We run inspection, drill-support and light repair jobs from small vessels. We need a compact work-class ROV, together with the tether management system that carries it down through the waves and then lets it swim freely on a light tether. The pilot must see, hold station and use a manipulator on ordinary subsea tools.

If the vehicle dies, the tether system must still reel it in. Loss of power must never drop the vehicle, and nobody may be able to release it while it hangs in air. Instruments must stay alive with the main power off. Sea water reaches everything, and servicing happens on an open deck with hand tools.

The ship provides an armoured umbilical of 32 mm with ten power cores, a screened pair, a coax and optical fibres. Tool handles are 19 mm T-bars to ISO 13628-8. We expect to order six systems a year.

| Need | Target or limit |
|---|---|
| Working depth | at least 500 m, IP68 |
| Swimming range from the tether system | at least 300 m |
| Tether recovery speed | at least 25 m/min |
| Forward pull, standing still | at least 2.5 kN |
| Tools carried, weight in water | at least 70 kg |
| Manipulator | 50 kg at full reach; reach at least 1.4 m |
| Lift rating, vehicle alone | 35 kN |
| Lift rating, whole system | 68 kN |
| Mass in air, whole system | at most 2,500 kg |
| Launch space, manipulator aside | 2,500 long, 1,800 wide, 3,800 mm high |
| Supply | 1,200 V, at most 74 kW |
| Build cost | at most €700,000 a system |

The designer's answer:

**Where the tether system goes**

The launch space decides the layout. A garage round the vehicle protects it best, but my vehicle is 2,267 mm long over its rails. With 100 mm of clearance and an 80 mm frame at each end, a garage comes to 2,627 mm before the manipulator has any room. So the tether system sits on top as a round cage, and the vehicle hangs under it from a central probe. The stack is 3,440 mm high.

The two halves want different metals. Each kilogram of steel on the vehicle weighs 0.87 kg in water and needs about 1.3 litres of foam to carry it. The vehicle frame is therefore 6061 box and plate, TIG welded. The cage hangs on the umbilical and needs no foam, so it is S355, which is cheaper.

At six systems a year I avoid tooling: sections are sawn, plates laser cut, rings rolled in thirds. Two larger tools earn their place. One mould makes both halves of the float, and one wax die makes the propellers for all seven thrusters.

Every frame tube floods. Sealed, the 120 x 4 box would see 5 MPa at 500 m, and its flat wall would reach 5 x 112² / (2 x 4²) = 2,000 MPa. Drain and vent holes cost almost nothing.

**Pull, and the power behind it**

Two thrusters facing straight ahead, at about 1 kN each, miss the 2.5 kN. Four set at 45 degrees give 4 x 1 x 0.71 = 2.8 kN forwards, and as much sideways. Two upright ones handle depth.

I weigh electric thrusters against hydraulic ones. The manipulator and tools want oil anyway, and one motor and pump replace six subsea motors with their drives, which serves the cost. Each thruster has a 16 cm³ motor giving 40 Nm at 2,000 rpm, or 8.4 kW, and takes 32 L/min. The 56 kW unit delivers 165 L/min at 180 bar, so five run at full speed. All six together fall to about 1,700 rpm.

The propeller is 229 mm in a 236 mm bore, investment cast in stainless. Two 6005 bearings carry its shaft in oil. Spring-loaded compensators keep that oil a little above sea pressure, so the seals never face the full depth. The thrusters' return goes straight back to the pump, and the compensators only make up the difference. Pressure pipes are 28 x 2.5 stainless, where the oil runs at 6.6 m/s.

**Floating level**

Each half of the float is a rotomoulded HDPE skin filled with 329 litres of syntactic foam at 340 kg/m³. It lifts 0.329 x (1,025 − 340) = 225 kg. Cross rods locate the halves, and four through-bolts hold the lift down on the roof plate. Eight steel trim plates under the bow, 91 kg in air, pull 79 kg in water. They come off as tools go on.

**Holding the vehicle**

A clamp that grips by oil pressure fails when power does. I use three stainless dogs that lean in under the probe's head. Springs shut them, and the load draws them further in. The opening cylinders pull 113 mm² x 18 MPa = 2 kN on a 70 mm lever, about 140 Nm. The vehicle's weight in air is 11.3 kN, and one dog always bears at least a third of it. If the head's underside rose by 8 degrees towards its rim, the weight would have a lever of only about 10 mm there. It would hold that dog with 11.3 x 10 / 3 = 38 Nm, friction of 0.1 would add about 48, and the cylinders could drop the vehicle in air.

So the underside falls by 15 degrees towards the rim, and the dogs' tops fall with it. To swing out, a dog has to lift the vehicle, against a lever of 56 mm at the rim and more at its tip. That takes 11.3 x 56 / 3 = 211 Nm, before friction and the spring. The full drum can take off 190 Nm x 5 / 0.47 m = 2.0 kN, and the other 9.3 kN still hold with 174 Nm. Heave can lighten the load further for a moment, so the controller must be programmed to refuse release until the vehicle's depth sensor reads 5 m. On deck the cage stands on the vehicle and the dogs carry nothing, so they are levered back by hand and tied before the cage is lifted off. Before the model is released, the dogs must have stayed shut against a full opening command, given past that limit, with the vehicle hung just clear of the deck and the drum hauling. They must also have stayed open in water until the head had dropped past them. In water, where the vehicle is neutral, they open easily.

I assume that one dog takes all 35 kN. Its 25 mm pin then sees 36 MPa in shear and about 125 MPa in bending from the downward pull alone. The probe's thinnest section, 70 outside and 56 inside, sees 25 MPa in plain tension, before the bending that a single dog adds.

A sprung rubber ring steadies the float, and its friction holds the heading, so the two can latch at any angle.

**Reeling 29 mm tether**

The drum has a 711 mm core and is 950 mm wide. Four layers of 32 wraps and half a fifth hold about 370 m. Five wraps stay on, to take the pull off the cleat. A braked orbit motor drives it 5:1 at 13 rpm, which gives 30 m/min on the bottom layer and 38 on the top.

For the level wind, a separately controlled axis would need sensing and could lose its place. A chain from the drum and a self-reversing screw cannot: 36 x 19/23 = 29.7 mm a turn, one wrap. A driven sheave feeds 40 m/min, slightly more than the drum pays out, and keeps the wraps tight.

The cage has its own 7.5 kW power unit. Vehicle pump, vehicle instruments, cage pump and cage instruments each have their own cores. A dead vehicle can therefore be reeled in, and the cameras work with both pumps off.

**The manipulator**

From its turning axis to a gripped T-bar it reaches 1.53 m. Fifty kilograms at 1.41 m from the shoulder asks for 700 Nm. The arm itself, taken as 60 kg at 0.7 m, adds 410. The 40 mm cylinder pushes 22.6 kN. That gives 1,360 Nm at the ends of travel, where its lever shrinks from 85 to 60 mm. The elbow lifts by pulling, with 13.8 kN x 60 mm = 830 Nm against 440 for the load, plus the forearm's own weight. The wrist has 310 Nm against 200.

The arm's main links are 12 mm aluminium plate, laser cut, with pin holes reamed in line after welding. Two webs close the upper arm to a box, because slewing with a raised forearm twists it. The cylinders turn on 16 mm pins of duplex 2205. With the load 10 mm from each plate's middle, these see about 170 MPa with 50 kg at full reach and 280 at a stalled cylinder; 316 would bend at about 205, duplex at 450. Only the wrist cylinder's rod has a 316 dowel, which sees 180 at a stall. The fingers are grooved for the 19 mm T-bar. Pilot checks hold the load if pressure goes.

**Dry, oil-filled, and the lines between**

Only electronics that need air get pods: 140 mm aluminium tubes with 10 mm walls, at 38 MPa at 500 m. Junction boxes and valve covers are oil-filled, so their walls carry no depth pressure.

Power and fibres pass a slip ring, a can that turns with the drum, the tether and the probe, and come out through a slot in the central column. Hoses and leads run in looms under the roof, along the arm and up the cage posts, with slack loops at the moving joints.

**Building and servicing**

Both frames are welded and coated first. Power unit, pods, the thrusters' valves and the compensators follow, then the arm and its valves, the thrusters and the sensors. The float goes on over the central plates, and the vehicle is trimmed in a tank. The cage is built as a base and a top, joined by two M12 screws at each of six posts. The four level thrusters and the lamps are screwed up from below, so they come off with the float in place.

**Check against the brief**

- Depth and IP68: to be tested. The foam is a 600 m grade.
- Range: met, about 360 m against 300.
- Recovery speed: met, 30 m/min against 25 on the bottom layer, with the cage's thruster eased.
- Forward pull: to be tested; I estimate 2.8 kN.
- Holding station: to be tested in a current. Gyro and depth sensor serve heading and depth, but nothing measures drift, so the pilot judges it by camera and sonar.
- Tools: to be tested in the trim tank; taking off the trim plates frees 79 kg in water.
- Manipulator: reach met, 1.53 m against 1.4. The cylinders have the torque for 50 kg; the lift is to be tested. Straight ahead, that load tips the vehicle by about 27 degrees (0.49 x 2.33 = 1.14 kNm against 11.3 x 0.2 = 2.26), so the trim for such lifts must be worked out first.
- Lift ratings: to be tested by proof load. At 68 kN the two main top beams reach about 230 MPa, taken as simply supported. The deck under a single loaded dog is the place to watch, and so is the probe's neck, which that dog presses with about 35 x 56 / 112 = 17.5 kN. The stress in both must be worked out before the proof load.
- No release in air: to be tested. The load holds a dog with 211 Nm, or 174 with the drum hauling, against the cylinders' 140.
- Mass: to be tested; I estimate 2,250 kg.
- Launch space: met, at 2,267 of 2,500 long and 3,440 of 3,800 high. The width stays within about 1,610 of 1,800 mm at any latching angle, the circle swept by a cage lamp that reaches 804 mm off the axis. That lamp stands outside the ring and can be knocked, so its arm must be turned inward or guarded.
- Supply: missed on paper. Both motors at 90 % efficiency, plus instruments, come to about 74 kW, and the tether's 10 mm² cores lose 3 x 35² x 0.65 = 2.4 kW more. The vehicle pump's power limiter must be set at least 3 kW lower, which still feeds the four level thrusters, and the draw measured.
- Cost: not costed; the parts list has to be priced against the €700,000. Steel for the cage, one thruster design, one float mould and plain sections serve it.
- Sea water and servicing: coats and six anodes guard the metal, but the anodes' life has to be worked out. A strip-down on deck with hand tools is still to be tried.

Some weak spots remain:

- The tether bends to a 220 mm radius and slides in its guide, so it needs regular inspection. Its maker has yet to confirm that radius under load; failing that, the cage must grow into the spare headroom for a kinder bend.
- The cage's pump gives 21 L/min and its thruster alone takes 20, so the pilot must ease the thruster to reel at full speed.
- The arm has no position sensing, and when folded high it can strike the float. Before release it needs joint sensors or a stop that keeps it clear; until then the pilot must watch it.

design.py (build123d, millimetres) builds the pieces and their assembly, and ends with product, the parts list, where each made piece names the folder of its shop programs. Its other words: bodies: what moves as one, the first standing still; joins: how the copies of a body hold; joints: a tree, each at 0 in the pose drawn; stops: copies that meet at the end of a range; loops: pins that close a linkage; couples: gears, screws, belts and cables; springs: their two ends; cables: drawn only; order: each copy with the way it comes from, and how far; show: about six seconds of the product at work; carries: the load of its use; yearly: how many are made in a year; spec: the ratings, loads, sizes and flows of such a product; drives: what moves each axis; tools: tool points with their payload; balances: it walks, flies, swims or balances; unit: two parts of one bought reducer or screw. Part 1 of 7:

FILE: design.py
"""Compact work-class ROV with a top-hat tether management system (TMS). x to starboard, y forward, z up."""

import functools
import math
from collections import defaultdict
from contextlib import contextmanager

from build123d import *


# ---------------------------------------------------------------- sizes: vehicle frame
RAIL, BOX_WALL = 120, 4  # base rails and beams, square box
FRAME_X, POST_Y, POST_T, MID_POST = 540, 670, 50, 40  # side frames, of box 120 x 50, with a slim post in the middle
FLOOR_T, FLOOR_W, FLOOR_L, NOSE_W = 12, 1240, 2030, 940
FLOOR = RAIL + FLOOR_T
ROOF, ROOF_T, ROOF_NOSE = 840, 15, 900  # the plate that the float lies on
ROOF_TOP = ROOF + ROOF_T
BRACE_ANGLE, BRACE_TOP_Y = 35, 64
FENDER_D, FENDER_Y, FENDER_CAP = 120, 980, 25
NOSE_X = 380  # short rails under the arm
COPE_BACK, COPE_PLAY = 21, 0.4  # the rails are coped to the fenders, and end this far short of their axes
COLUMN_WALL, COLUMN_TOP, CROWN_T = 6, 1130, 35  # central lift column
SPINE_T, SPINE_L, SPINE_H = 12, 900, 250
TETHER_EXIT, TETHER_SLOT = 660, (110, 52)  # where the tether slants out of the column, through a grommet
DRAIN_D, DRAIN_IN, UPRIGHT_DRAIN_IN, FENDER_DRAIN_IN, KEEL_DRAIN_IN = 10, 50, 30, 150, 100  # every tube floods, vents and drains
FLOOR_WINDOWS = [(-395, -90, -185, 215), (-475, -335, -95, 45), (90, 470, -270, 235),  # these pass the upright thrusters' wash
                 (-215, 240, 270, 560), (-260, 200, -550, -300), (-470, -345, -590, -275)]
ROOF_WINDOWS = [(-470, -170, 170, 410), (100, 470, 170, 410), (-240, 240, 480, 660), (-470, -100, -410, -170), (240, 470, -410, -170), (-240, 240, -660, -520)]

# ---------------------------------------------------------------- sizes: float
FLOAT_W, FLOAT_L, FLOAT_H, SKIN = 1350, 2078, 330, 6
FLOAT_Z = ROOF_TOP + FLOAT_H / 2
FLOAT_TOP = ROOF_TOP + FLOAT_H
FLOAT_CORNER, WELL_LIP = 30, 20
FLOAT_GAP = 1  # the float is moulded in two halves, fore and aft
WELL_W, WELL_L, TUNNEL_D = 210, 960, 290
POUR_Y, POUR_D, CORE_SHRINK = 700, 50, 1  # where the foam is poured in, and how far it draws back from the skin as it cures
ROD_YS, ROD_D, ROD_L, LINER_D, SOCKET_FLOOR = (190, 415), 40, 1230, 50, 14
LINER_BORE, ROD_SLOT, ROD_LEAD = 44, (50, 44), 5  # the rods' room in the liners and the spines takes up what the moulding and the weldment stray
FLOAT_BOLTS, FLOAT_BOLT_HOLE, FLOAT_WASHER = [(-270, -460), (270, -460)], 20, (80, 6)  # two through-bolts hold each half's 2.3 kN of lift down on the roof
GUARD_D, GUARD_WALL, GUARD_X, GUARD_OFF, GUARD_BEND, GUARD_LEG = 45, 3, 540, 72, 68, 150
GUARD_HOLE = 50  # the legs' room in the skin takes up what the bent rail strays
GUARD_BANDS, CAMERA_BANDS, RAIL_BAND = (-110, 80, 345, 415), (-180, 145), (12, 0.7)  # two of the six bands hold the cameras
SADDLE_FOOT = 3  # what lies of a saddle between its band and the rail

# ---------------------------------------------------------------- sizes: trim
# The vehicle displaces as much sea as it weighs and floats level, with its centre of lift 0.2 m above its centre of mass.
# The trim weights pull about 80 kg under water, and come off as payload goes on.
FOAM = 340  # kg/m3, 600 m grade
BAY_FOAM, BAY_FOAM_AT, BAY_SCREWS, BAY_GRIP = (416, 424, 116), (270, 395), [(30, -100), (30, 100)], 86  # under the floor
BOW_FOAM, BOW_FOAM_AT, BOW_FOAM_SCREWS = (285, 440, 420), (-268, 460), [(0, -130), (0, 110)]
END_FOAM, END_FOAM_SCREWS = (318, 186, BAY_FOAM[2]), [(-80, 0), (80, 0)]
STERN_FOAM_XS, STERN_FOAM_Y, DECK_FOAM_AT = (-320, 0, 320), -825, (305, 885)  # three under the stern, one on the bow
WELL_FOAM, WELL_FOAM_Y = (119, 370, 325), 290  # between the spines
TRIM_PLATE, TRIM_AT, TRIM_LAYERS, TRIM_HOLES = (312, 186, 25), [(-158, 825), (158, 825)], 4, [(-115, 0), (115, 0)]  # under the bow

# ---------------------------------------------------------------- sizes: thruster
PROP_D, PROP_PITCH, DUCT_D, DUCT_BORE, DUCT_L, LIP_L = 229, 200, 260, 236, 240, 22
HUB_D, HUB_Z, PROP_BORE = 56, (37, 89), 20
SPLINE_TEETH, SPLINE_PITCH_D, SPLINE_HUB, SPLINE_SHAFT, SPLINE_Z = 9, 14.3, (13, 16.2), (12.4, 15.6), (-44, -25)  # SAE J744 16-4; minor and major diameters
BEARING_SEAT, BEARING_ZS = 47.01, (-40, 6)  # H7: the outer rings slide in
SEAL_D, SEAL_Z, SEAL_W, CIRCLIP_GROOVE = 40, 22, 7, (42.5, 1.85)  # the shaft seal, and the groove for its circlip, DIN 472
PROP_KEYWAY, MOTOR_KEYWAY = (6, 12.8), (8, 15.8)  # DIN 6885 hubs for shafts of 20 and 25: width, and floor from the axis
NACELLE_D, NACELLE_Z, VANE_T = 90, (-50, 35), 8
VANE_ANGLES, LIP_PCD, THRUSTER_PCD = (90, 210, 330), 248, 74
FOOT_T, FOOT_SADDLE, FOOT_HOLES = 12, 8, [(x, z) for x in (-35, 35) for z in (-28, 28)]
FOOT_FACE, PAD_T = DUCT_D / 2 + FOOT_T, 15
HANG_T, HANG_HOLES = 10, [(x, z) for x in (-35, 35) for z in (-167, 167)]  # a level thruster's plate is screwed up into the roof, beyond the duct's ends
LEVEL_X, LEVEL_Y, UPRIGHT_X, UPRIGHT_Z = 415, 515, 325, 1010

# ---------------------------------------------------------------- sizes: hydraulics and electrics
HPU_X, HPU_Z, HPU_D, HPU_Y, HPU_L, HPU_CRADLES = -125, 390, 280, -690, 580, (-580, -210)
BELL_L, BELL_PCD, PUMP_PILOT, PUMP_BOLTS = 90, 235, 101.6, 146  # pump face: SAE B, two bolts
BELL_WALL = 32  # under the pump; its bolt holes stay blind, as the bell is full of oil
COMP_X, COMP_Y, COMP_D, COMP_BORE, COMP_TUBE = 455, -820, 210, 160, 170
COMP_BASE, COMP_L, COMP_CAP, COMP_PCD, COMP_PISTON = 60, 335, 25, 186, 200
PISTON_PLAY, GUIDE_BAND, GUIDE_BAND_ZS = 0.5, (1.5, 9.7), (5, 118)  # the piston runs on two PTFE bands
COMP_DRAIN, MAGNET, MAGNET_Z, LEVEL_SWITCH_Z = (30, 12), (3, 8), 56, 200  # the channel under the cap; the magnet in the piston, and the switch that it works
PORTS = {14: (1.5, 12), 18: (1.5, 12), 22: (1.5, 14), 33: (2, 18)}  # ISO 9974, by thread: pitch and stud length; a soft ring in the stud seals on the flat face round the port
BELL_PORT_Z, BELL_SEAT = 40, 95  # the bell housing is filled with oil from below, and bled at the top
SMALL_COMPS, SMALL_COMP_EARS = [(-515, -185), (-515, 275)], 84
FILTER_AT, FILTER_H, FILTER_EARS = (-280, -895), 420, 64
PACK_L, PACK_W, PACK_T, COVER_H, COVER_WALL = 230, 170, 100, 100, 16  # valve pack
GASKET_T, GASKET_GAP = 2, 1.6  # flat gaskets as cut, and as squeezed
VALVE_XS, VALVE_Y, PACK_MOUNT = (-55, -10, 35, 80), 26, [(-98, -50), (-98, 50)]
COVER_SCREWS = [(x, y) for x in (-107, 0, 107) for y in (-77, 77)]
PACK_PLUGS, STAND_T, PACK_UP, TMS_PACK_UP, B_PORT_Z, GALLERY_ZS = (-35, 35), 12, 305, 135, 55, (36, 74)
CAVITY_STEPS, CAVITY_LEAD, DRILLING_D = [(20.5, 66), (19, 47), (17.5, 28), (16, 18)], 30, 10  # diameter and floor of the rooms P, B, T and A; a cone leads into each
CROSS_DRILLING, EXPANDER = 8.5, (10, 11)  # an expander plug is set on the step from its reamed seat to the cross drilling
THRUSTER_STATIONS, ARM_STATIONS = (1, 2, 3, 5, 6, 7), range(7)
BOARD_L, BOARD_W, BOARD_T, BOARD_HOLES = 160, 100, 1.6, [(x, y) for x in (-74, 74) for y in (-44, 44)]  # Eurocard
POD_D, POD_BORE, POD_CAP, POD_PCD, PORT_PCD = 140, 120, 15, 130, 80
LONG_POD, SHORT_POD, CONTROL_POD_AT, POD_BANDS = 430, 300, (-468, 120), (20, 275, 395)
POD_X, POD_Y, POD_ZS, POD_SADDLE_X, POD_BOSS, POD_BOLTS = 30, -400, (760, 607), -20, 7, 35
LARGE_BOX, SMALL_BOX, BOX_SIDE, LID_T = (260, 150, 102), (170, 215, 70), 14, 12  # oil-filled junction boxes
LID_PLUG_X, LID_PLUG_IN = -35, 22  # each lid has a bleed plug above and a fill and drain plug below
TRANSFORMER_AT, TRANSFORMER_EARS = (330, -420), 122
ANODES, ANODE_PITCH, ANODE_H = [(-588, -928), (588, -928), (560, 300), (560, -300)], 110, 47
STUD_X, STUD_Y = 335, -985
LAMP_XS, LAMP_Y, PAN_AT, SONAR_AT, FIXED_CAMERA_AT = (-380, -250, 250, 380), 850, (90, 800), (-315, 745), (-130, 800)
MOUNT_T, MOUNT_EARS, MOUNT_PIN, PAN_HOLES = 8, 54, 12, [(x, y) for x in (-30, 30) for y in (-55, 55)]  # each hangs on a plate that is screwed on from below
ALTIMETER_AT, ALTIMETER_HOLE, ALTIMETER_POST = (510, 772), 66, (20, 56)  # it looks down through the floor at the starboard bow, clear of frame and wash
COLLECTOR_AT, THRUSTER_PACK_AT, ARM_PACK_AT = (0, -190), (205, -790), (40, 600)
CLIP_W, CLIP_T, CLIP_EAR = 15, 2.5, 10  # rubber-lined P-clips hold the looms under the roof, clear of the ducts, and along the arm
ROOF_CLIPS = {"port aft clip": (-130, -90, 54), "port middle clip": (-195, 135, 54), "port fore clip": (-195, 445, 40),  # x, y and bore
              "starboard aft clip": (130, -90, 54), "starboard middle clip": (195, 135, 46), "starboard fore clip": (195, 445, 40), "pan clip": (-20, 690, 22)}

# ---------------------------------------------------------------- sizes: arm
ARM_AT, ARM_YAW, SHOULDER_ANGLE, ELBOW_ANGLE, JAW_ANGLE = (-140, 800), 25, -32, 92, 20
SHOULDER_OUT, SHOULDER_UP, UPPER_ARM, FOREARM, HAND = 120, 268, 520, 480, 425
CHEEK_T, OUTER_GAP, INNER_GAP = 12, 84, 56
INNER_W, OUTER_W = INNER_GAP + 2 * CHEEK_T, OUTER_GAP + 2 * CHEEK_T
WEB_T, WEB_Y, WEB_ENDS = 8, 20, (44, 72)  # the upper arm's two webs: how far off its middle they lie, and how far short of its pivots they end
PIN_FLOAT, PIN_WASHER = 0.3, 6  # a pin's end play in its fork, and the washer on its shoulder
LEVER, WRIST_LEVER, RAM_SPAN, RAM_RISE = 85, 50, 330, 60  # cylinder pins
SHOULDER_MID, ELBOW_MID, WRIST_RAM_AT = 12, 50, (256, 35)
KING_D, KING_SEAT, KING_PCD, TURRET, TURRET_Z, SLEW_Z = 45, 54, 106, 80, (33, 293), 78
UPPER_ARM_CLIPS, FOREARM_CLIPS = {"shoulder clip": (85, 32), "elbow clip": (435, 25)}, {"forearm clip": (230, 22)}  # along the link, and bore
ELBOW_FACE, ROLL_FACE, WRIST_FACE, HAND_FACE, PALM_FACE = 105, 205, 67, 177, 225
FLANGE_HOLES = [(u, v) for u in (-18, 18) for v in (-18, 18)]
PILOT, DRIVE_PIN, DRIVE_PIN_R = (20, 3), (8, 10), 27  # each turning flange is centred by a pilot, and driven by two pins
DRIVE_PIN_HOLE = 8.1  # in the plates that are drilled in a jig
T_BAR_D, T_BAR_AT, FLUTES = 19, 50, (28, 35, 65)  # the fingers close round a tool's handle, ISO 13628-8
PALM_HOLES = [(u, v) for u in (-16, 16) for v in (-24, 24)]
DRIVE_PIVOT, IDLER_STEP, LINK_L, LINK_T, TAIL_L, TAIL_ANGLE = (278, 32), (-18, 20), 80, 15, 20, -112.5

# ---------------------------------------------------------------- sizes: TMS, in its own frame (x along the drum)
TMS_YAW, UNDOCK = -14, 700  # how it is latched, and how far it lifts to clear the probe
RING_R, RING_D, RING_Z, RING_PARTS = 700, 76, 1372, 3
RING_DRAINS = (10, 60, 110)  # degrees along each third of both rings
DECK_T, DECK, BEAM_W, BEAM_H = 8, 1376, 80, 60
BEAM_YS, BEAM_LS, NOGGIN_XS = (200, 480), (1190, 780), (230, 335)
BUFFER_R, BUFFER_T, BUFFER_PLATE_T, STANDOFFS = (615, 665), 25, 12, [(555, 200), (350, 480)]
BUFFER_PLATE_R, STANDOFF_D, STANDOFF_PIN = (555, 660), 32, 20  # the buffer's plate slides on its standoffs, and springs press it on the float
SNUB, OVERTRAVEL = 20, 12  # how far the docked buffer can follow the float down, and give way to a float that stands high
CAGE_R, CAGE_POST_D, POST_SPREAD = 690, 60, 53
POST_ANGLES = [mid + step for mid in (90, 270) for step in (-POST_SPREAD, 0, POST_SPREAD)]
SOCKET, SOCKET_TOP, SOCKET_CAP, POST_FLANGE = (70, 110), 1565, 20, 12
POST_BOLTS, POST_WASHER = [(21, -42), (-21, 42)], 2  # across the corners, where each washer lies 7 clear of the post and its weld
TOP_R, TOP_BOX, TOP_Z = 705, 80, 3110
MAIN_X, CENTRE_Y, OUTER_Y, HANGER_BEAM_X = 255, 110, 360, 555
HUB_PLATE_T, TERMINATION_PCD, TERMINATION_H = 20, 160, 230
CROSSBAR_Z, CROSSBAR_D, LAMP_ARM_ZS, U_BOLT_SPAN, CLAMP_T = 1750, 56, (2090, 2140), 76, 8
POST_TIES = {"Post band": {217: (1810, 2305), 323: (2190,)}, "Tie band": {37: (2080,)},  # heights, by the post's angle
             "Loom band": {323: (1790, 2265, 2775)}, "Loom tie": {323: (1730, 2025, 2950)}, "Lead tie": {217: (1700, 1950)}}
POST_LOOMS = {217: (18, 75), 323: (34, 105)}  # the loom that is tied to a post: its diameter, and the side that it lies on
CROSSBAR_TIE, RING_TIES, TIED_LEADS, TIE = 1 / 3, (288, 306), 12, (7.6, 1.4)  # along the bar; round the lower ring; what these hold; a tie's section
DRUM_Z, DRUM_W, CORE_D, CORE_T, FLANGE_D, FLANGE_T, DISC_T = 2595, 950, 711, 5, 1000, 10, 20
DISC_FACE = DRUM_W / 2 + FLANGE_T + DISC_T
DISC_BORE = 90  # centres a stub's spigot
TETHER_D, WRAPS, LAYER_R = 29.2, 32, (442, 466)
HANGER_X, HANGER_T, STUB_PCD, HOUSING_PCD, WHEEL_PCD = 535, 15, 120, 178, 290
MODULE, WHEEL_TEETH, WHEEL_BORE, PINION_TEETH, BACKLASH, PINION_ANGLE = 6, 110, 250, 22, 0.4, 76  # at 700 Nm a tooth bears 2.1 kN, and its root 54 MPa
WHEEL_WINDOWS = (110, 480, 12)  # diameter, circle and count
SAE_A_PILOT, SAE_A_BOLTS = 82.55, 106.4  # orbit motors: SAE A face, two bolts
CHAIN_PITCH, CHAIN_LINKS, CHAIN_TEETH, CHAIN_X = 12.7, 154, (19, 23), 603  # chain 08B-1
WIND_Y, WIND_LEAD, WIND_D, WIND_END, WIND_PLATE_T, GUIDE_D, GUIDE_STEP = 325, 36, 40, 525, 20, 50, 100  # the upper rod bears 5 kN, 110 MPa, at the drum's rated pull
WIND_PLAY = 2  # the screw's end play between the flanges of its bushes
GUIDE_SEAT, GUIDE_BUSH, GUIDE_EDGE = 8, 55, 38  # how deep the rods sit in the end plates; their bushes' seats; the metal beyond their axes
CARRIAGE, TAB_T, TAB_BOLTS, MAST_RISE, MAST_BEND = (90, 80, 2 * (GUIDE_STEP + GUIDE_EDGE)), 10, [(38, -110), (38, 110)], 158, 40
TETHER_BEND = 220  # the tether's least radius, on the drum's ramp, in the trumpet, on the guide rollers and in the bell mouth: what the cage has room for
FLARE = round(TETHER_BEND - TETHER_D / 2)  # the radius of what it lies on there
SHEAVE_D, SHEAVE_W, SHEAVE_Y, SHEAVE_Z, ROLLER_D, ROLLER_ARM = 148, 60, 62, 1735, 60, 60  # the tether runs straight between sheave and pinch roller
GUIDE_ROLLER, GUIDE_ANGLES, KEEPER_ANGLE = (56, 40, 70), (35, 53, 71), 53  # rim, root and width; where they stand round the bend above the sheave
TABLE_Z, TABLE_T, LEG_PCD, SLEWING_H, SLEWING_PCDS, SWIVEL = 1604, 12, 320, 24, (80, 145), 60  # the sheave swivels after the traverse
PROBE_NECK, PROBE_HEAD, PROBE_CATCH, PROBE_TOP, PROBE_PCD, PROBE_FLANGE_T = 80, 130, 1535, 1575, 160, 20
PROBE_RIM, PROBE_NOSE, DOCK_STOP = 14, 100, (56, 170, 48)  # the head's land and its tip; bore, diameter and height of the ring that the nose bottoms in
COLLAR_Z, COLLAR_SEAT, FUNNEL_BORE = (1345, 1392), 76, 134  # the collar centres the probe in the funnel's throat
STIFFENER, PROBE_FLARE = (50, 30, 200), (92, 100)  # the stiffener's diameter, seat and free length; mouth and depth of the flare that it bends in
POTTING_D, POTTING_L, CATCH_GAP, CATCH_CONE = 56, 80, 16, -15  # the tether's grip; the room that the dogs need to swing under the head, and its slope: it falls toward the rim, so that a loaded dog can't swing out
LATCH_ANGLES, DOG_R, DOG_Z, DOG_T, DOG_PIN, DOG_RAM, DOG_OPEN = (270, 30, 150), 92, 1405, 20, (2, 70), (232, 62), 17
DOG_AXLE, DOG_BUSH = 25, 28  # one dog alone bears the whole lift
FUNNEL_PCD, FUNNEL_T, FUNNEL_FLANGE, TMS_ANODES = 250, 4, (280, 12), [(-460, 330), (460, 330)]
FUNNEL_START = 10  # the tether's slant from the sheave to the throat; from there the bell mouth flares on to the level
POWER_Y, POWER_Z, POWER_D, POWER_X, POWER_CRADLES = -370, 1672, 170, (-370, 385), (-340, -48, 330)
DECK_BOXES, DECK_BOX_Y, SHELF_Z, TMS_PACK_AT = (-195, 140), -418, 2620, (-400, -150)
TMS_THRUSTER_AT = (-45, -510)
STRAP_W, STRAP_T, STRAP_EAR, CRADLE_T = 30, 3, 40, 20
STRAP_DRAW, TORQUE_KEY = 2, (30, 14)  # the gap under a strap's ears, which its screws draw on; the key under each power unit, which lies in the cradles' notches

ALU, ALU_SHEET, STEEL, STAINLESS = "aluminium 6061-T6", "aluminium 5052-H32", "structural steel S355", "stainless steel 316"
ACETAL, DUPLEX = "acetal (POM)", "stainless steel 2205"
YELLOW, BLACK, GREY, BLUE = "#e6c619 paint", "#1d2127 paint", "#39424e paint", "#5f7f9f paint"
BRIGHT, ANODISED, BLACK_PLASTIC = "stainless steel", "#20242b anodised aluminium", "black plastic"

X, Y, Z = Vector(1, 0, 0), Vector(0, 1, 0), Vector(0, 0, 1)
SIDES = (-1, 1)
CUT = Mode.SUBTRACT


def sin(degrees):
    return math.sin(math.radians(degrees))


def cos(degrees):
    return math.cos(math.radians(degrees))


def polar(r, degrees):
    return r * cos(degrees), r * sin(degrees)


def circle(d, count, start=0):
    """Points on a bolt circle."""
    return [polar(d / 2, start + k * 360 / count) for k in range(count)]


def on(origin, z=Z, x=None):
    """The place at origin whose z and x axes point as given."""
    z = Vector(z)
    return Location(Plane(origin=origin, z_dir=z, x_dir=x if x is not None else Y if abs(z.X) > 0.9 else X - z * (z.X / z.dot(z))))


def point(place, *xyz):
    return (place * Pos(*xyz)).position


def heading(place, way):
    return point(place, *way) - place.position


# ---------------------------------------------------------------- features, used inside BuildPart
def rod(d, z0, z1, at=(0, 0), plane=Plane.XY, mode=Mode.ADD):
    with BuildSketch(plane.offset(z0)) as sketch, Locations(at):
        Circle(d / 2)
    extrude(sketch.sketch, z1 - z0, mode=mode)


def hexagon(across, z0, z1, mode=Mode.ADD):
    with BuildSketch(Plane.XY.offset(z0)) as sketch:
        RegularPolygon(across / 2, 6, major_radius=False)
    extrude(sketch.sketch, z1 - z0, mode=mode)


def slab(corners, z0, z1, r=0, plane=Plane.XY, mode=Mode.ADD):
    """A polygon, extruded. r rounds its corners; a corner (x, y, r) has a radius of its own."""
    with BuildSketch(plane.offset(z0)) as sketch:
        Polygon(*[c[:2] for c in corners], align=None)
        for c in corners:
            if radius := c[2] if len(c) > 2 else r:
                fillet(sketch.vertices().sort_by_distance(c[:2])[0], radius)
    extrude(sketch.sketch, z1 - z0, dir=plane.z_dir, mode=mode)


def block(x0, x1, y0, y1, z0, z1, r=0, plane=Plane.XY, mode=Mode.ADD):
    slab([(x0, y0), (x1, y0), (x1, y1), (x0, y1)], z0, z1, r, plane, mode)


def lobes(circles, z0, z1, plane=Plane.XY, mode=Mode.ADD):
    """The outline that runs round circles (x, y, r), listed anticlockwise, extruded."""
    normals = []
    for (x0, y0, r0), (x1, y1, r1) in zip(circles, circles[1:] + circles[:1]):
        normals.append(math.degrees(math.atan2(y1 - y0, x1 - x0) - math.acos((r0 - r1) / math.hypot(x1 - x0, y1 - y0))))
    with BuildSketch(plane.offset(z0)) as sketch:
        with BuildLine():
            for k, (x, y, r) in enumerate(circles):
                a, b, (nx, ny, nr) = normals[k - 1], normals[k], circles[(k + 1) % len(circles)]
                rim = [Vector(x, y) + Vector(polar(r, t)) for t in (a, a + (b - a) % 360 / 2, b)]
                ThreePointArc(*rim)
                Line(rim[2], Vector(nx, ny) + Vector(polar(nr, b)))
        make_face()
    extrude(sketch.sketch, z1 - z0, dir=plane.z_dir, mode=mode)


def turned(*corners, edge=0.5, mode=Mode.ADD):
    """A half section (r, z), revolved about z. Its square outside corners get a chamfer; (r, z, radius) rounds one."""
    points, outline = [Vector(c[0], c[1]) for c in corners], []
    area = sum(p.cross(q).Z for p, q in zip(points, points[1:] + points[:1]))
    for k, p in enumerate(points):
        before, after = points[k - 1] - p, points[(k + 1) % len(points)] - p
        square = after.cross(before).Z * area > 0 and 60 < before.get_angle(after) < 100
        if edge and square and p.X > 0 and len(corners[k]) == 2 and min(before.length, after.length) > 2.2 * edge:
            outline += [p + before.normalized() * edge, p + after.normalized() * edge]
        else:
            outline.append(p)
    with BuildSketch(Plane.XZ) as sketch:
        Polygon(*outline, align=None)
        for c in corners:
            if len(c) > 2 and c[2]:
                fillet(sketch.vertices().sort_by_distance(c[:2])[0], c[2])
    revolve(sketch.sketch, Axis.Z, mode=mode)


def sleeve(bore, d, z0, z1, edge=0.0):
    turned((bore / 2, z0), (d / 2, z0), (d / 2, z1), (bore / 2, z1), edge=edge)


def holes(d, depth, way, *points):
    """Holes that enter at the points and run along way."""
    add([Solid.make_cylinder(d / 2, depth, Plane(origin=p, z_dir=way)) for p in points], mode=CUT)


def pegs(d, length, way, *points):
    add([Solid.make_cylinder(d / 2, length, Plane(origin=p, z_dir=way)) for p in points])


def through(d, *points):
    """Holes right through, along z."""
    holes(d, 4000, Z, *[(*tuple(p)[:2], -2000) for p in points])


def countersinks(d, way, *points):
    """For ISO 10642 screws of that size."""
    add([Solid.make_cone(1.12 * d, 0.55 * d, 0.57 * d, Plane(origin=p, z_dir=way)) for p in points], mode=CUT)
    holes(1.1 * d, 20, way, *points)


def keyseat(width, floor, z0, z1):
    """A keyseat in a shaft, on its +x side."""
    with BuildSketch(Plane.YZ.offset(floor)) as sketch, Locations((0, (z0 + z1) / 2)):
        SlotOverall(z1 - z0, width, rotation=90)
    extrude(sketch.sketch, 20, mode=CUT)


def hub_keyway(width, floor):
    block(0, floor, -width / 2, width / 2, -200, 200, mode=CUT)


def box_section(w, h, wall):
    with BuildSketch(mode=Mode.PRIVATE) as sketch:
        RectangleRounded(w, h, 2 * wall)
        RectangleRounded(w - 2 * wall, h - 2 * wall, wall, mode=CUT)
    return sketch.sketch


def drains(length, inset):
    return (inset, length - inset) if length > 300 else (length / 2,)


def box_tube(w, h, wall, length, start=0, end=0, inset=DRAIN_IN, vented=True):
    """Box section along z from 0, with its ends mitred by start and end, and a drain hole near each. Vented: the holes go on through the top wall."""
    extrude(Pos(0, 0, -w) * box_section(w, h, wall), length + 2 * w)
    split(bisect_by=Plane((0, 0, 0), z_dir=(-sin(start), 0, cos(start))), keep=Keep.TOP)
    split(bisect_by=Plane((0, 0, length), z_dir=(-sin(end), 0, cos(end))), keep=Keep.BOTTOM)
    holes(DRAIN_D, h if vented else wall + 1, Y, *[(0, -h / 2, z) for z in drains(length, inset)])


def upright_tube(w, h, wall, length, mitre=0):
    """It drains by its lower hole and vents by its upper one."""
    box_tube(w, h, wall, length, mitre, mitre, UPRIGHT_DRAIN_IN, vented=False)


def round_tube(d, wall, length, inset=DRAIN_IN, vented=True):
    sleeve(d - 2 * wall, d, 0, length)
    holes(DRAIN_D, d if vented else wall + 3, Y, *[(0, -d / 2, z) for z in drains(length, inset)])


def bent_strip(width, thick, *runs):
    """Sheet that starts at the origin along x with its top at z = thick, centred on y. A run is a length, or (angle, inside radius): + bends up."""
    at, angle, stations = Vector(0, 0), 0, []
    for run in runs:
        up = Vector(polar(1, angle + 90))
        if isinstance(run, tuple):
            turn, radius = run
            centre = at + up * (radius + thick if turn > 0 else -radius)
            steps = [(centre + (at - centre).rotate(Axis.Z, turn * f), angle + turn * f) for f in (0, 0.5, 1)]
        else:
            steps = [(at, angle), (at + Vector(polar(run, angle)), angle)]
        stations.append(steps)
        at, angle = steps[-1]
    with BuildSketch(Plane.XZ) as sketch:
        with BuildLine():
            for steps in stations:
                for t in (0, thick):
                    (Line if len(steps) == 2 else ThreePointArc)(*[p + Vector(polar(t, a + 90)) for p, a in steps])
            for p, a in (stations[0][0], stations[-1][-1]):
                Line(p, p + Vector(polar(thick, a + 90)))
        make_face()
    extrude(sketch.sketch, width / 2, both=True)


def bent_tube(d, wall, radius, corners):
    with BuildLine(mode=Mode.PRIVATE) as path:
        FilletPolyline(*corners, radius=radius)
    with BuildSketch(Plane(origin=corners[0], z_dir=Vector(corners[1]) - Vector(corners[0]))) as sketch:
        Circle(d / 2)
        Circle(d / 2 - wall, mode=CUT)
    sweep(sketch.sketch, path.wire())


# ---------------------------------------------------------------- the list of pieces
PIECES = {}


def listed(entry):
    def register(function):
        key = function.__name__[len("make_"):]
        name = " ".join(w.upper() if w == "tms" else w.capitalize() if k == 0 or w[0] == "m" and w[1].isdigit() else w for k, w in enumerate(key.split("_")))
        PIECES[name] = entry if "bought" in entry else {"folder": key, **entry}
        return functools.cache(function)
    return register


def made(material, finish, **more):
    return listed({"material": material, "finish": finish, **more})


def bought(name, finish=BRIGHT, **more):
    return listed({"bought": name, "finish": finish, **more})


def tapped(d, depth, way, *points, pitch=None, male=False):
    """The threads of a piece, made or bought."""
    pitch = pitch or {3: 0.5, 4: 0.7, 5: 0.8, 6: 1, 8: 1.25, 10: 1.5, 12: 1.75}[d]
    return [{"male": male, "d": d, "pitch": pitch, "from": list(p), "to": list(Vector(p) + Vector(way) * depth)} for p in points]


def at_z(z, points):
    return [(x, y, z) for x, y in points]


# ---------------------------------------------------------------- standard parts; all fasteners are A4 stainless, and every screw goes in with thread locker
HEADS = {3: (5.5, 2.5), 4: (7, 3), 5: (8.5, 4), 6: (10, 5), 8: (13, 6), 10: (16, 8), 12: (18, 10), 16: (24, 14)}
NUTS = {10: (16, 8.4, 11.4), 12: (18, 10.8, 14.4), 16: (24, 14.8, 19.6)}  # across flats, the hexagon's height, the whole height


@functools.cache
def cap_screw(d, length):
    head, key = HEADS[d]
    with BuildPart() as part:
        rod(head, 0, d)
        rod(d, -length, 0)
        hexagon(key, 0.45 * d, d, CUT)
    return part.part


@functools.cache
def flush_screw(d, length):
    with BuildPart() as part:
        turned((0, 0), (1.12 * d, 0), (d / 2, -0.62 * d), (d / 2, -length), (0, -length), edge=0)
        hexagon(0.6 * d, -0.44 * d, 0, CUT)
    return part.part


def lock_nut(d):
    across, height, whole = NUTS[d]
    with BuildPart() as part:
        hexagon(across, 0, height)
        rod(0.94 * across, 0, whole)
        through(d, (0, 0))
    return part.part


def plain_ring(bore, d, z0, z1):
    with BuildPart() as part:
        sleeve(bore, d, z0, z1)
    return part.part


def o_ring(bore, cord):
    with BuildPart() as part:
        Torus((bore + cord) / 2, cord / 2)
    return part.part


def flanged_bush(bore, d, length, flange, flange_t, edge=0.0):
    """The flange bears on z = 0; the bush runs to -z."""
    with BuildPart() as part:
        turned((bore / 2, flange_t), (flange / 2, flange_t), (flange / 2, 0), (d / 2, 0), (d / 2, flange_t - length), (bore / 2, flange_t - length), edge=edge)
    return part.part


def parallel_key(width, height, length):
    with BuildPart() as part:
        with BuildSketch(Plane.YZ):
            SlotOverall(length, width, rotation=90)
        extrude(amount=height)
    return part.part


def dowel(d, length):
    with BuildPart() as part:
        turned((0, 0), (d / 2, 0), (d / 2, length), (0, length), edge=0.1 * d)
    return part.part


def knurled_pin(d, length):
    return bought(f"dowel pin {d} x {length}, knurled at one end, A4", material=STAINLESS)


def band_clamp(d, width):
    with BuildPart() as part:
        sleeve(d, d + 2, -width / 2, width / 2)
        block(d / 2 + 0.5, d / 2 + 13, -12, 12, -6, 6)
        pegs(8, 10, Y, (d / 2 + 7, 12, 0))
    return part.part


def port_depth(thread):
    pitch, length = PORTS[thread]
    return math.ceil(length + 3 * pitch)


def port_threads(thread, way, *points):
    return tapped(thread, port_depth(thread), way, *points, pitch=PORTS[thread][0])


def with_stud(name, thread, **more):
    """A bought part that screws into a port."""
    pitch, length = PORTS[thread]
    return bought(f"{name}, stud M{thread}x{pitch} ISO 9974-2 with its face seal, 316", material=STAINLESS, threads=tapped(thread, length, -Z, (0, 0, 0), pitch=pitch, male=True), **more)


def fitting(thread, across, bore, seat=0):
    """Straight stud coupling with its nut; a pipe stops on z = 12 in the seat."""
    with BuildPart() as part:
        rod(thread, -PORTS[thread][1], 0)
        hexagon(across, 0, 9)
        rod(max(thread, seat + 5), 9, 16)
        hexagon(across, 16, 32)
        through(bore, (0, 0))
        if seat:
            rod(seat, 12, 32, mode=CUT)
    return part.part


@bought("ISO7040 M10")
def make_lock_nut_m10():
    return lock_nut(10)


@bought("ISO7040 M12")
def make_lock_nut_m12():
    return lock_nut(12)


@bought("ISO7040 M16")
def make_lock_nut_m16():
    return lock_nut(16)


@bought("large washer 8.4 x 34 x 3, A4", material=STAINLESS)
def make_end_washer():
    return plain_ring(8.4, 34, 0, 3)


@bought("heavy washer DIN 7349 13 x 30 x 6, A4", material=STAINLESS)
def make_pin_washer_m12():
    return plain_ring(13, 30, 0, PIN_WASHER)


@bought("heavy washer DIN 7349 17 x 40 x 6, A4", material=STAINLESS)
def make_pin_washer_m16():
    return plain_ring(17, 40, 0, PIN_WASHER)


@bought("parallel key DIN 6885 A 6 x 6 x 28, A4", material=STAINLESS)
def make_key():
    return parallel_key(6, 6, 28)


@bought("flanged composite bush 20 x 23 x 11.5, flange 30", "bronze", material="phosphor bronze")
def make_pivot_bush():
    return flanged_bush(20.05, 23, 11.5, 30, 1.5)


@bought("flanged composite bush 50 x 55 x 32, flange 63", "bronze", material="phosphor bronze")
def make_slide_bush():
    return flanged_bush(GUIDE_D + 0.1, GUIDE_BUSH, 32, 63, 2)


@with_stud("hose coupling JIC 9/16", 14)
def make_hose_coupling():
    return fitting(14, 19, 7.5)


@with_stud("hose coupling JIC 3/4", 18)
def make_thruster_coupling():
    return fitting(18, 24, 10)


@with_stud("hose coupling JIC 7/8", 22)
def make_main_coupling():
    return fitting(22, 27, 12.3)


ELBOW_OUT, ELBOW_REACH = 32, 46


def elbow(thread, across, bore):
    """Adjustable stud elbow with its nut; the hose leaves along +x."""
    with BuildPart() as part:
        rod(thread, -PORTS[thread][1], ELBOW_OUT)
        hexagon(across, 0, 9)
        block(-thread / 2 - 1, thread / 2 + 1, -thread / 2 - 1, thread / 2 + 1, ELBOW_OUT - thread / 2 - 1, ELBOW_OUT + thread / 2 + 1, 4)
        pegs(thread, ELBOW_REACH, X, (0, 0, ELBOW_OUT))
        with BuildSketch(Plane.YZ.offset(ELBOW_REACH)), Locations((0, ELBOW_OUT)):
            RegularPolygon(across / 2, 6, major_radius=False)
        extrude(amount=-16)
        rod(bore, -PORTS[thread][1], ELBOW_OUT + bore / 2, mode=CUT)
        holes(bore - 0.5, ELBOW_REACH, X, (0, 0, ELBOW_OUT))
    return part.part


@with_stud("adjustable hose elbow JIC 1 5/16", 33)
def make_suction_elbow():
    return elbow(33, 41, 21.5)


@with_stud("adjustable hose elbow JIC 7/8", 22)
def make_main_elbow():
    return elbow(22, 27, 12.3)


@with_stud("compression fitting for 35 mm tube, 160 bar", 33)
def make_return_coupling():
    return fitting(33, 50, 23, 35)


@with_stud("compression fitting for 28 mm tube, 250 bar", 33)
def make_pipe_coupling():
    return fitting(33, 41, 23, 28)


@with_stud("screw plug", 14)
def make_port_plug():
    with BuildPart() as part:
        rod(14, -PORTS[14][1], 0)
        hexagon(19, 0, 8)
    return part.part


@bought("expander plug {} x {}, a ball in a serrated sleeve, 316, 450 bar".format(*EXPANDER), material=STAINLESS)
def make_expander_plug():
    d, length = EXPANDER
    with BuildPart() as part:
        turned((0, -length), (d / 2, -length), (d / 2, 0), (3.8, 0), (3.8, -2), (0, -2), edge=0.3)
    return part.part


def bulkhead_part(bore=0):
    with BuildPart() as part:
        hexagon(22, 0, 8)
        turned((0, -12), (8, -12), (8, 10), (13, 10), (13, 34), (9, 44), (0, 44), edge=0)
        if bore:
            through(bore, (0, 0))
    return part.part


BULKHEAD_THREAD = tapped(16, 12, -Z, (0, 0, 0), pitch=1.5, male=True)


@bought("subsea bulkhead connector M16x1.5 with O-ring, keyed plug and locking sleeve, eight pins and a coax, 1.2 kV 20 A", "#b3262b plastic", material="rubber CR", grams=110, threads=BULKHEAD_THREAD)
def make_connector():
    return bulkhead_part()


@bought("subsea optical bulkhead connector M16x1.5 with O-ring, keyed plug and pigtails, four single-mode fibres", material=STAINLESS, grams=160, threads=BULKHEAD_THREAD)
def make_optical_connector():
    return bulkhead_part()


@bought("gland M16x1.5 with O-ring, for oil-filled cable hose, 316", material=STAINLESS, threads=BULKHEAD_THREAD)
def make_hose_gland():
    return bulkhead_part(13)


@bought("subsea cable penetrator M36x2 with O-ring and a sealing insert for its cable, 1.2 kV 50 A", material=STAINLESS, threads=tapped(36, 13, -Z, (0, 0, 0), pitch=2, male=True))
def make_penetrator():
    with BuildPart() as part:
        hexagon(46, 0, 12)
        turned((0, -13), (18, -13), (18, 12), (21, 12), (19, 40), (0, 40), edge=0)
        through(30, (0, 0))  # the insert closes this bore round each cable
    return part.part


def locked_band(d, width, thick, loom=0):
    """Drawn tight round a tube, and round the loom that lies on its -x side."""
    with BuildPart() as part:
        if loom:
            for more, mode in ((thick, Mode.ADD), (0, CUT)):
                lobes([(0, 0, d / 2 + more), (-(d + loom) / 2, 0, loom / 2 + more)], -width / 2, width / 2, mode=mode)
        else:
            sleeve(d, d + 2 * thick, -width / 2, width / 2)
        block(d / 2 + thick / 2, d / 2 + 8, -7, 7, -width / 2 - 1, width / 2 + 1)
    return part.part


@bought("ball-lock cable tie 12 x 200, stainless 316", material=STAINLESS)
def make_rail_band():
    return locked_band(GUARD_D, *RAIL_BAND)


@bought("ball-lock cable tie 16 x 300, stainless 316", material=STAINLESS)
def make_post_band():
    return locked_band(CAGE_POST_D, 16, 0.7)


@bought("ball-lock cable tie 16 x 360, coated, stainless 316", material=STAINLESS)
def make_loom_band():
    return locked_band(CAGE_POST_D, 16, 0.7, POST_LOOMS[323][0])


@bought("band clamp 140 mm, 316", material=STAINLESS)
def make_pod_band():
    return band_clamp(POD_D, 36)


def nylon_tie(length):
    return bought(f"black nylon cable tie band {TIE[0]} x {length}, 540 N", BLACK_PLASTIC, material="PA6", flexible=True)


@nylon_tie(260)
def make_tie_band():
    return locked_band(CAGE_POST_D, *TIE)


@nylon_tie(370)
def make_loom_tie():
    return locked_band(CAGE_POST_D, *TIE, POST_LOOMS[323][0])


@nylon_tie(300)
def make_lead_tie():
    return locked_band(CAGE_POST_D, *TIE, POST_LOOMS[217][0])


@nylon_tie(280)
def make_crossbar_tie():
    return locked_band(CROSSBAR_D, *TIE, TIED_LEADS)


@nylon_tie(340)
def make_ring_tie():
    return locked_band(RING_D, *TIE, TIED_LEADS)


def clip_ear(bore):
    return bore / 2 + CLIP_EAR


@functools.cache
def p_clip(bore):
    """It stands on z = 0 with its loop along y, and its ear toward +x."""
    with BuildPart() as part:
        block(0, clip_ear(bore) + CLIP_W / 2, -CLIP_W / 2, CLIP_W / 2, 0, 2)
        pegs(bore + 2 * CLIP_T, CLIP_W, Y, (0, -CLIP_W / 2, bore / 2 + CLIP_T + 0.5))
        holes(bore, CLIP_W, Y, (0, -CLIP_W / 2, bore / 2 + CLIP_T + 0.5))
        through(6.6, (clip_ear(bore), 0))
    return part.part


# ================================================================ vehicle frame: a TIG-welded aluminium weldment
POST_H = ROOF - FLOOR
BRACE_L = POST_H / cos(BRACE_ANGLE)
BASE_END = FENDER_Y - COPE_BACK
BASE_FRONT = POST_Y + RAIL / 2
BEAM_L, KEEL_L, NOSE_L, FENDER_LS = 2 * FRAME_X - RAIL, 2 * POST_Y - RAIL, BASE_END - BASE_FRONT, (FLOOR_W + 20, NOSE_W - 40)
FLOOR_VENTS = [(x - BEAM_L / 2, s * POST_Y) for s in SIDES for x in drains(BEAM_L, DRAIN_IN)] + [(s * NOSE_X, BASE_FRONT + NOSE_L / 2) for s in SIDES]
FLOOR_VENTS += [(x - length / 2, s * FENDER_Y) for s, length in zip(SIDES, FENDER_LS) for x in drains(length, FENDER_DRAIN_IN)]
LEVEL_THRUSTERS = [on((sx * LEVEL_X, sy * LEVEL_Y, ROOF - HANG_T - FOOT_FACE), (sx * sy, -1, 0), Z.cross(Vector(sx * sy, -1, 0)))
                   for sy in SIDES for sx in SIDES]  # the propeller's end faces aft
UPRIGHT_THRUSTERS = [on((s * UPRIGHT_X, 0, UPRIGHT_Z), Z, Y * s) for s in SIDES]
ANGLE_LEG, ANGLE_H, ANGLE_HOLES = 100, 200, [(62, -35), (62, 35)]
THRUSTER_ANGLES = [on((s * (UPRIGHT_X - FOOT_FACE), 0, ROOF_TOP), Y * s, X * -s) for s in SIDES]
COMPENSATORS = [Pos(s * COMP_X, COMP_Y, FLOOR) for s in SIDES]
ARM_BASE = Pos(*ARM_AT, FLOOR) * Rot(0, 0, 90)
VEHICLE_BOX = on((330, 400, FLOOR + LARGE_BOX[1] / 2), X, Y)
ROOF_UNITS = [(x, LAMP_Y) for x in LAMP_XS] + [FIXED_CAMERA_AT, SONAR_AT, COLLECTOR_AT]
BAYS = [Pos(sx * BAY_FOAM_AT[0], sy * BAY_FOAM_AT[1], RAIL) * Rot(0, 0, 90 - 90 * sx) for sy in SIDES for sx in SIDES]
END_FOAMS = [Pos(x, STERN_FOAM_Y, RAIL) for x in STERN_FOAM_XS] + [on((*DECK_FOAM_AT, FLOOR), -Z)]
BOW_FOAM_FEET = [(BOW_FOAM_AT[0] + x, BOW_FOAM_AT[1] + y) for x, y in BOW_FOAM_SCREWS]


def box_feet(size):
    """Where screws enter a junction box, on its -y side."""
    return [(s * (size[0] / 2 - 45), -size[1] / 2, BOX_SIDE / 2) for s in SIDES]


def ears(at, span, angle=90):
    return [(at[0] + x, at[1] + y) for x, y in circle(2 * span, 2, angle)]


def coped_rail(length, vented):
    with BuildPart() as part:
        box_tube(RAIL, RAIL, BOX_WALL, length, vented=vented)
        holes(FENDER_D + COPE_PLAY, RAIL, X, (-RAIL / 2, 0, -COPE_BACK))
    return part.part


@made(ALU, BLACK)
def make_base_rail():
    """Its front end is open."""
    return coped_rail(BASE_END + BASE_FRONT, vented=False)


@made(ALU, BLACK)
def make_base_beam():
    with BuildPart() as part:
        box_tube(RAIL, RAIL, BOX_WALL, BEAM_L)
    return part.part


@made(ALU, BLACK)
def make_keel():
    """Runs fore and aft under the column, between the upright thrusters' jets"""
    with BuildPart() as part:
        box_tube(RAIL, RAIL, BOX_WALL, KEEL_L, inset=KEEL_DRAIN_IN)
    return part.part


@made(ALU, BLACK)
def make_nose_rail():
    return coped_rail(NOSE_L, vented=True)


@made(ALU, BLACK)
def make_stern_fender():
    with BuildPart() as part:
        round_tube(FENDER_D, 5, FENDER_LS[0], FENDER_DRAIN_IN)
    return part.part


@made(ALU, BLACK)
def make_bow_fender():
    with BuildPart() as part:
        round_tube(FENDER_D, 5, FENDER_LS[1], FENDER_DRAIN_IN)
    return part.part


@made(ALU, BLACK)
def make_fender_cap():
    with BuildPart() as part:
        turned((0, 0), (FENDER_D / 2, 0), (FENDER_D / 2, 5), (FENDER_D / 2 - 20, FENDER_CAP), (0, FENDER_CAP), edge=0)
    return part.part


TIE_FEET = [point(place, x, y, 0) for place in COMPENSATORS for x, y in circle(COMP_PCD, 4, 45)]


@made(ALU, "#4b5563 paint", threads=tapped(10, FLOOR_T, -Z, *[(p.X, p.Y, FLOOR_T) for p in TIE_FEET]))
def make_floor():
    w, l, nose = FLOOR_W / 2, FLOOR_L / 2, NOSE_W / 2
    with BuildPart() as part:
        slab([(-w, -l), (w, -l), (w, BASE_FRONT), (nose, l), (-nose, l), (-w, BASE_FRONT)], 0, FLOOR_T, 25)
        for window in FLOOR_WINDOWS:
            block(*window, 0, FLOOR_T, 30, mode=CUT)
        through(10, *TIE_FEET, *[(x + u, y + v) for x, y in TRIM_AT for u, v in TRIM_HOLES])
        through(10, *[point(ARM_BASE, x, y, 0) for x, y in circle(KING_PCD, 6)], *ears(TRANSFORMER_AT, TRANSFORMER_EARS, 135))
        through(8, *[p for at in SMALL_COMPS for p in ears(at, SMALL_COMP_EARS, 0)], *ears(FILTER_AT, FILTER_EARS))
        through(8, *[p for at in ANODES for p in ears(at, ANODE_PITCH / 2)], *[point(bay, *p, 0) for bay in BAYS for p in BAY_SCREWS])
        through(8, *[point(place, *p, 0) for place in END_FOAMS for p in END_FOAM_SCREWS])
        through(9, *ears(CONTROL_POD_AT, POD_BOLTS), *BOW_FOAM_FEET, *[point(VEHICLE_BOX, *p) for p in box_feet(LARGE_BOX)])
        through(DRAIN_D + 4, *FLOOR_VENTS)
        through(ALTIMETER_HOLE, ALTIMETER_AT)
    return part.part


@made(ALU, BLACK)
def make_post():
    with BuildPart() as part:
        upright_tube(POST_T, RAIL, BOX_WALL, POST_H)
    return part.part


@made(ALU, BLACK)
def make_middle_post():
    with BuildPart() as part:
        upright_tube(MID_POST, MID_POST, BOX_WALL, POST_H)
    return part.part


@made(ALU, BLACK)
def make_brace():
    with BuildPart() as part:
        upright_tube(POST_T, RAIL, BOX_WALL, BRACE_L, BRACE_ANGLE)
    return part.part

@made(ALU, BLACK)
def make_roof():
    w, l, nose = FRAME_X + RAIL / 2, POST_Y + POST_T / 2, NOSE_W / 2 - 30
    with BuildPart() as part:
        slab([(-w, -l, 5), (w, -l, 5), (w, l, 5), (nose, ROOF_NOSE), (-nose, ROOF_NOSE), (-w, l, 5)], 0, ROOF_T, 30)
        block(-RAIL / 2, RAIL / 2, -RAIL / 2, RAIL / 2, 0, ROOF_T, 11, mode=CUT)
        through(DUCT_D + 10, (-UPRIGHT_X, 0), (UPRIGHT_X, 0))
        for window in ROOF_WINDOWS:
            block(*window, 0, ROOF_T, 40, mode=CUT)
        through(10, *[point(place, x, 0, z) for place in LEVEL_THRUSTERS for x, z in HANG_HOLES])
        through(8, *[p for at in ROOF_UNITS for p in ears(at, MOUNT_EARS, 0)], *[(PAN_AT[0] + x, PAN_AT[1] + y) for x, y in PAN_HOLES])
        through(10, *[point(place, x, 0, z) for place in THRUSTER_ANGLES for x, z in ANGLE_HOLES])
        through(6, *[(x - math.copysign(clip_ear(bore), x), y) for x, y, bore in ROOF_CLIPS.values()])
        through(12, *[(x, s * y) for x, y in FLOAT_BOLTS for s in SIDES])
    return part.part


@made(ALU, BLACK)
def make_column():
    with BuildPart() as part:
        upright_tube(RAIL, RAIL, COLUMN_WALL, COLUMN_TOP - FLOOR)
        with BuildSketch(Plane.XZ.offset(-RAIL / 2)), Locations((0, TETHER_EXIT - FLOOR)):
            SlotOverall(*TETHER_SLOT, rotation=90)
        extrude(amount=COLUMN_WALL, mode=CUT)
    return part.part


@bought("oval rubber grommet for a slot 110 x 52 in a 6 mm wall", "black rubber", material="rubber CR")
def make_tether_grommet():
    length, width = TETHER_SLOT
    with BuildPart() as part:
        for more, z0, z1, mode in ((0, -COLUMN_WALL, 0, Mode.ADD), (10, 0, 3, Mode.ADD), (10, -COLUMN_WALL - 3, -COLUMN_WALL, Mode.ADD), (-10, -20, 20, CUT)):
            with BuildSketch(Plane.XY.offset(z0)):
                SlotOverall(length + more, width + more)
            extrude(amount=z1 - z0, mode=mode)
    return part.part


@made(ALU, BLACK)
def make_crown():
    with BuildPart() as part:
        sleeve(42, 198, 0, CROWN_T, edge=1)
        through(16, *circle(PROBE_PCD, 6))
    return part.part


@made(ALU, BLACK)
def make_spine():
    l = SPINE_L / 2
    with BuildPart() as part:
        slab([(-l, 0, 0), (l, 0, 0), (l, SPINE_H - 40), (100, SPINE_H), (-100, SPINE_H), (-l, SPINE_H - 40)], 0, SPINE_T, 30)
        with BuildSketch(), Locations(*[(s * y, FLOAT_H / 2) for s in SIDES for y in ROD_YS]):
            SlotOverall(*ROD_SLOT)
        extrude(amount=SPINE_T, mode=CUT)
        through(90, (-300, 90), (300, 90))
    return part.part


@made(STAINLESS, BRIGHT)
def make_probe_flange():
    with BuildPart() as part:
        sleeve(PROBE_NECK - 9.9, 194, 0, PROBE_FLANGE_T)
        through(17.5, *circle(PROBE_PCD, 6))
    return part.part


CATCH_RISE = (PROBE_HEAD - PROBE_NECK) / 2 * math.tan(math.radians(CATCH_CONE))


@made(STAINLESS, BRIGHT)
def make_probe():
    """The bullet that the TMS latches onto. The tether's aramid is splayed and potted in the cone at its foot; its mouth flares round the stiffener."""
    catch, top, stop = (z - COLUMN_TOP - CROWN_T for z in (PROBE_CATCH, PROBE_TOP, COLLAR_Z[1]))
    neck, head, (seat_d, seat, _), (mouth_d, depth) = PROBE_NECK / 2, PROBE_HEAD / 2, STIFFENER, PROBE_FLARE
    root, spread = top - depth, (mouth_d - seat_d) / 2
    with BuildPart() as part:
        turned((POTTING_D / 2, 0), (neck - 5, 0), (neck - 5, PROBE_FLANGE_T), (COLLAR_SEAT / 2, PROBE_FLANGE_T), (COLLAR_SEAT / 2, stop), (neck, stop), (neck, catch, 2), (head, catch + CATCH_RISE),
               (head, catch + PROBE_RIM), (PROBE_NOSE / 2, top), (seat_d / 2, top), (seat_d / 2, root - seat), (18, root - seat), (18, POTTING_L), edge=1)
        with BuildSketch(Plane.XZ):
            with BuildLine():
                RadiusArc((seat_d / 2, root), (mouth_d / 2, top), (depth ** 2 + spread ** 2) / (2 * spread))
                Polyline((mouth_d / 2, top), (0, top), (0, root), (seat_d / 2, root))
            make_face()
        revolve(axis=Axis.Z, mode=CUT)
    return part.part


@made(STAINLESS, BRIGHT)
def make_probe_collar():
    """Slides up the probe to a shoulder, and is welded there."""
    bore, rim, height = COLLAR_SEAT / 2 + 0.05, PROBE_HEAD / 2, COLLAR_Z[1] - COLLAR_Z[0]
    with BuildPart() as part:
        turned((bore, 0), (rim, 0), (rim, height - 6), (rim - 6, height), (bore, height))
    return part.part


@bought(f"polyurethane bend stiffener for 29 mm cable, {STIFFENER[0]} x {sum(STIFFENER[1:])}", BLACK_PLASTIC, material="TPU")
def make_bend_stiffener():
    d, seat, free = STIFFENER
    with BuildPart() as part:
        turned((15, -seat), (d / 2 - 0.1, -seat), (d / 2 - 0.1, 0), (17, free), (15, free), edge=0)
    return part.part


@bought("epoxy socketing resin", "white plastic", material="epoxy resin", grams=130)
def make_tether_potting():
    with BuildPart() as part:
        turned((TETHER_D / 2 + 0.1, 0), (POTTING_D / 2, 0), (18, POTTING_L), (TETHER_D / 2 + 0.1, POTTING_L), edge=0)
    return part.part


@made(ALU, "aluminium")
def make_stern_stud():
    """Locates a tool skid's straps at the stern."""
    with BuildPart() as part:
        turned((0, 0), (18, 0), (18, 100, 10), (0, 100))
    return part.part


@bought("zinc anode 170 x 56 x 47, two holes", "zinc", material="zinc")
def make_anode():
    with BuildPart() as part:
        with BuildSketch():
            RectangleRounded(56, 170, 10)
        extrude(amount=ANODE_H, taper=8)
        through(9, *ears((0, 0), ANODE_PITCH / 2))
    return part.part


# ================================================================ float: each half is a moulded skin, poured full of syntactic foam
def float_form(inset=0):
    """The aft half, inset from its outside: half round on three sides, with the well and the thrusters' tunnel."""
    r, flat_w, flat_l = FLOAT_H / 2 - inset, FLOAT_W - FLOAT_H, FLOAT_L - FLOAT_H
    with BuildPart(mode=Mode.PRIVATE) as part:
        sections = []
        for angle in range(-90, 91, 15):
            with BuildSketch(Plane.XY.offset(r * sin(angle)), mode=Mode.PRIVATE) as section:
                RectangleRounded(flat_w + 2 * r * cos(angle), flat_l + 2 * r * cos(angle), FLOAT_CORNER - inset * cos(angle) ** 2)
            sections.append(Pos(0, 0, r * sin(angle)) * section.sketch_local)
        loft(sections)
        with BuildSketch(mode=Mode.PRIVATE) as well:
            RectangleRounded(WELL_W + 2 * inset, WELL_L + 2 * inset, 50 + inset)
            SlotOverall(2 * UPRIGHT_X + TUNNEL_D + 2 * inset, TUNNEL_D + 2 * inset)
            fillet([v for v in well.vertices() if abs(abs(v.X) - WELL_W / 2 - inset) < 0.01 and abs(v.Y) < TUNNEL_D], 36 - inset)
        extrude(well.sketch, FLOAT_H, both=True, mode=CUT)
        fillet([edge for face in part.faces().filter_by(Plane.XY) for wire in face.inner_wires() for edge in wire.edges()], WELL_LIP - inset)
        split(bisect_by=Plane.XZ.offset(FLOAT_GAP / 2 + 1.1 * inset))  # the end wall gathers a little more
    return part.part


LINER_START, LINER_END = RAIL / 2 + SPINE_T + 2, FLOAT_W / 2 - 62  # the liners stop just short of the spines
GUARD_Y = -FLOAT_L / 2 - GUARD_OFF


@made("HDPE", "#e6c619 plastic")
def make_float_skin():
    with BuildPart() as part:
        add(float_form())
        add(float_form(SKIN), mode=CUT)
        holes(LINER_D, FLOAT_W + 2, X, *[(-FLOAT_W / 2 - 1, -y, 0) for y in ROD_YS])
        holes(GUARD_HOLE, 40, Y, *[(s * GUARD_X, -FLOAT_L / 2 - 1, 0) for s in SIDES])
        holes(POUR_D, 10, -Z, (0, -POUR_Y, FLOAT_H / 2))
        through(FLOAT_BOLT_HOLE, *FLOAT_BOLTS)
    return part.part


@bought(f"low-exotherm epoxy casting resin with hollow macrospheres (syntactic), {FOAM} kg/m3, 600 m grade", "white plastic", material="epoxy resin", grams=329 * FOAM)
def make_float_core():
    """The skin is packed with spheres and lies in its mould; the resin goes in by layers of 50, each cured before the next."""
    with BuildPart() as part:
        add(float_form(SKIN + CORE_SHRINK))
        holes(LINER_D, FLOAT_W, X, *[(-FLOAT_W / 2, -y, 0) for y in ROD_YS])
        holes(GUARD_D, GUARD_LEG - GUARD_OFF + GUARD_BEND, Y, *[(s * GUARD_X, -FLOAT_L / 2, 0) for s in SIDES])
        pegs(POUR_D, 2 * SKIN, -Z, (0, -POUR_Y, FLOAT_H / 2))
        through(FLOAT_BOLT_HOLE, *FLOAT_BOLTS)
    return part.part


@made("HDPE", BLACK_PLASTIC)
def make_float_liner():
    with BuildPart() as part:
        sleeve(LINER_BORE, LINER_D, 0, LINER_END - LINER_START)
    return part.part


@made(ALU, "aluminium")
def make_float_rod():
    with BuildPart() as part:
        rod(ROD_D, 0, ROD_L)
        chamfer(part.edges().filter_by(GeomType.CIRCLE), ROD_LEAD)
        holes(12, 36, Z, (0, 0, 0))
        holes(12, 36, -Z, (0, 0, ROD_L))
    return part.part


@made(ACETAL, BLACK_PLASTIC)
def make_float_socket():
    depth = (FLOAT_W - ROD_L) / 2
    with BuildPart() as part:
        turned((6.75, -depth), (LINER_D / 2 - 0.2, -depth), (LINER_D / 2 - 0.2, 0), (31, 0), (31, 3), (21, 3), (21, SOCKET_FLOOR - depth), (6.75, SOCKET_FLOOR - depth, 0))
    return part.part


FLOAT_BOLT_L = ROOF_T + FLOAT_H + FLOAT_WASHER[1] + 19


@bought(f"ROD M12x{FLOAT_BOLT_L}")
def make_float_bolt():
    with BuildPart() as part:
        rod(12, -FLOAT_BOLT_L, 0)
    return part.part


@bought("plate washer 13.5 x {} x {}, A4".format(*FLOAT_WASHER), material=STAINLESS)
def make_float_washer():
    return plain_ring(13.5, FLOAT_WASHER[0], 0, FLOAT_WASHER[1])


def foam_block(size, **more):
    name = "syntactic foam buoyancy block {} x {} x {}, 600 m grade, drilled, with a black skin".format(*size)
    return bought(name, BLACK_PLASTIC, material="epoxy resin", grams=round(math.prod(size) * FOAM / 1e6, -2), **more)


def centred_block(size, r, z=0):
    block(-size[0] / 2, size[0] / 2, -size[1] / 2, size[1] / 2, z, z + size[2], r)
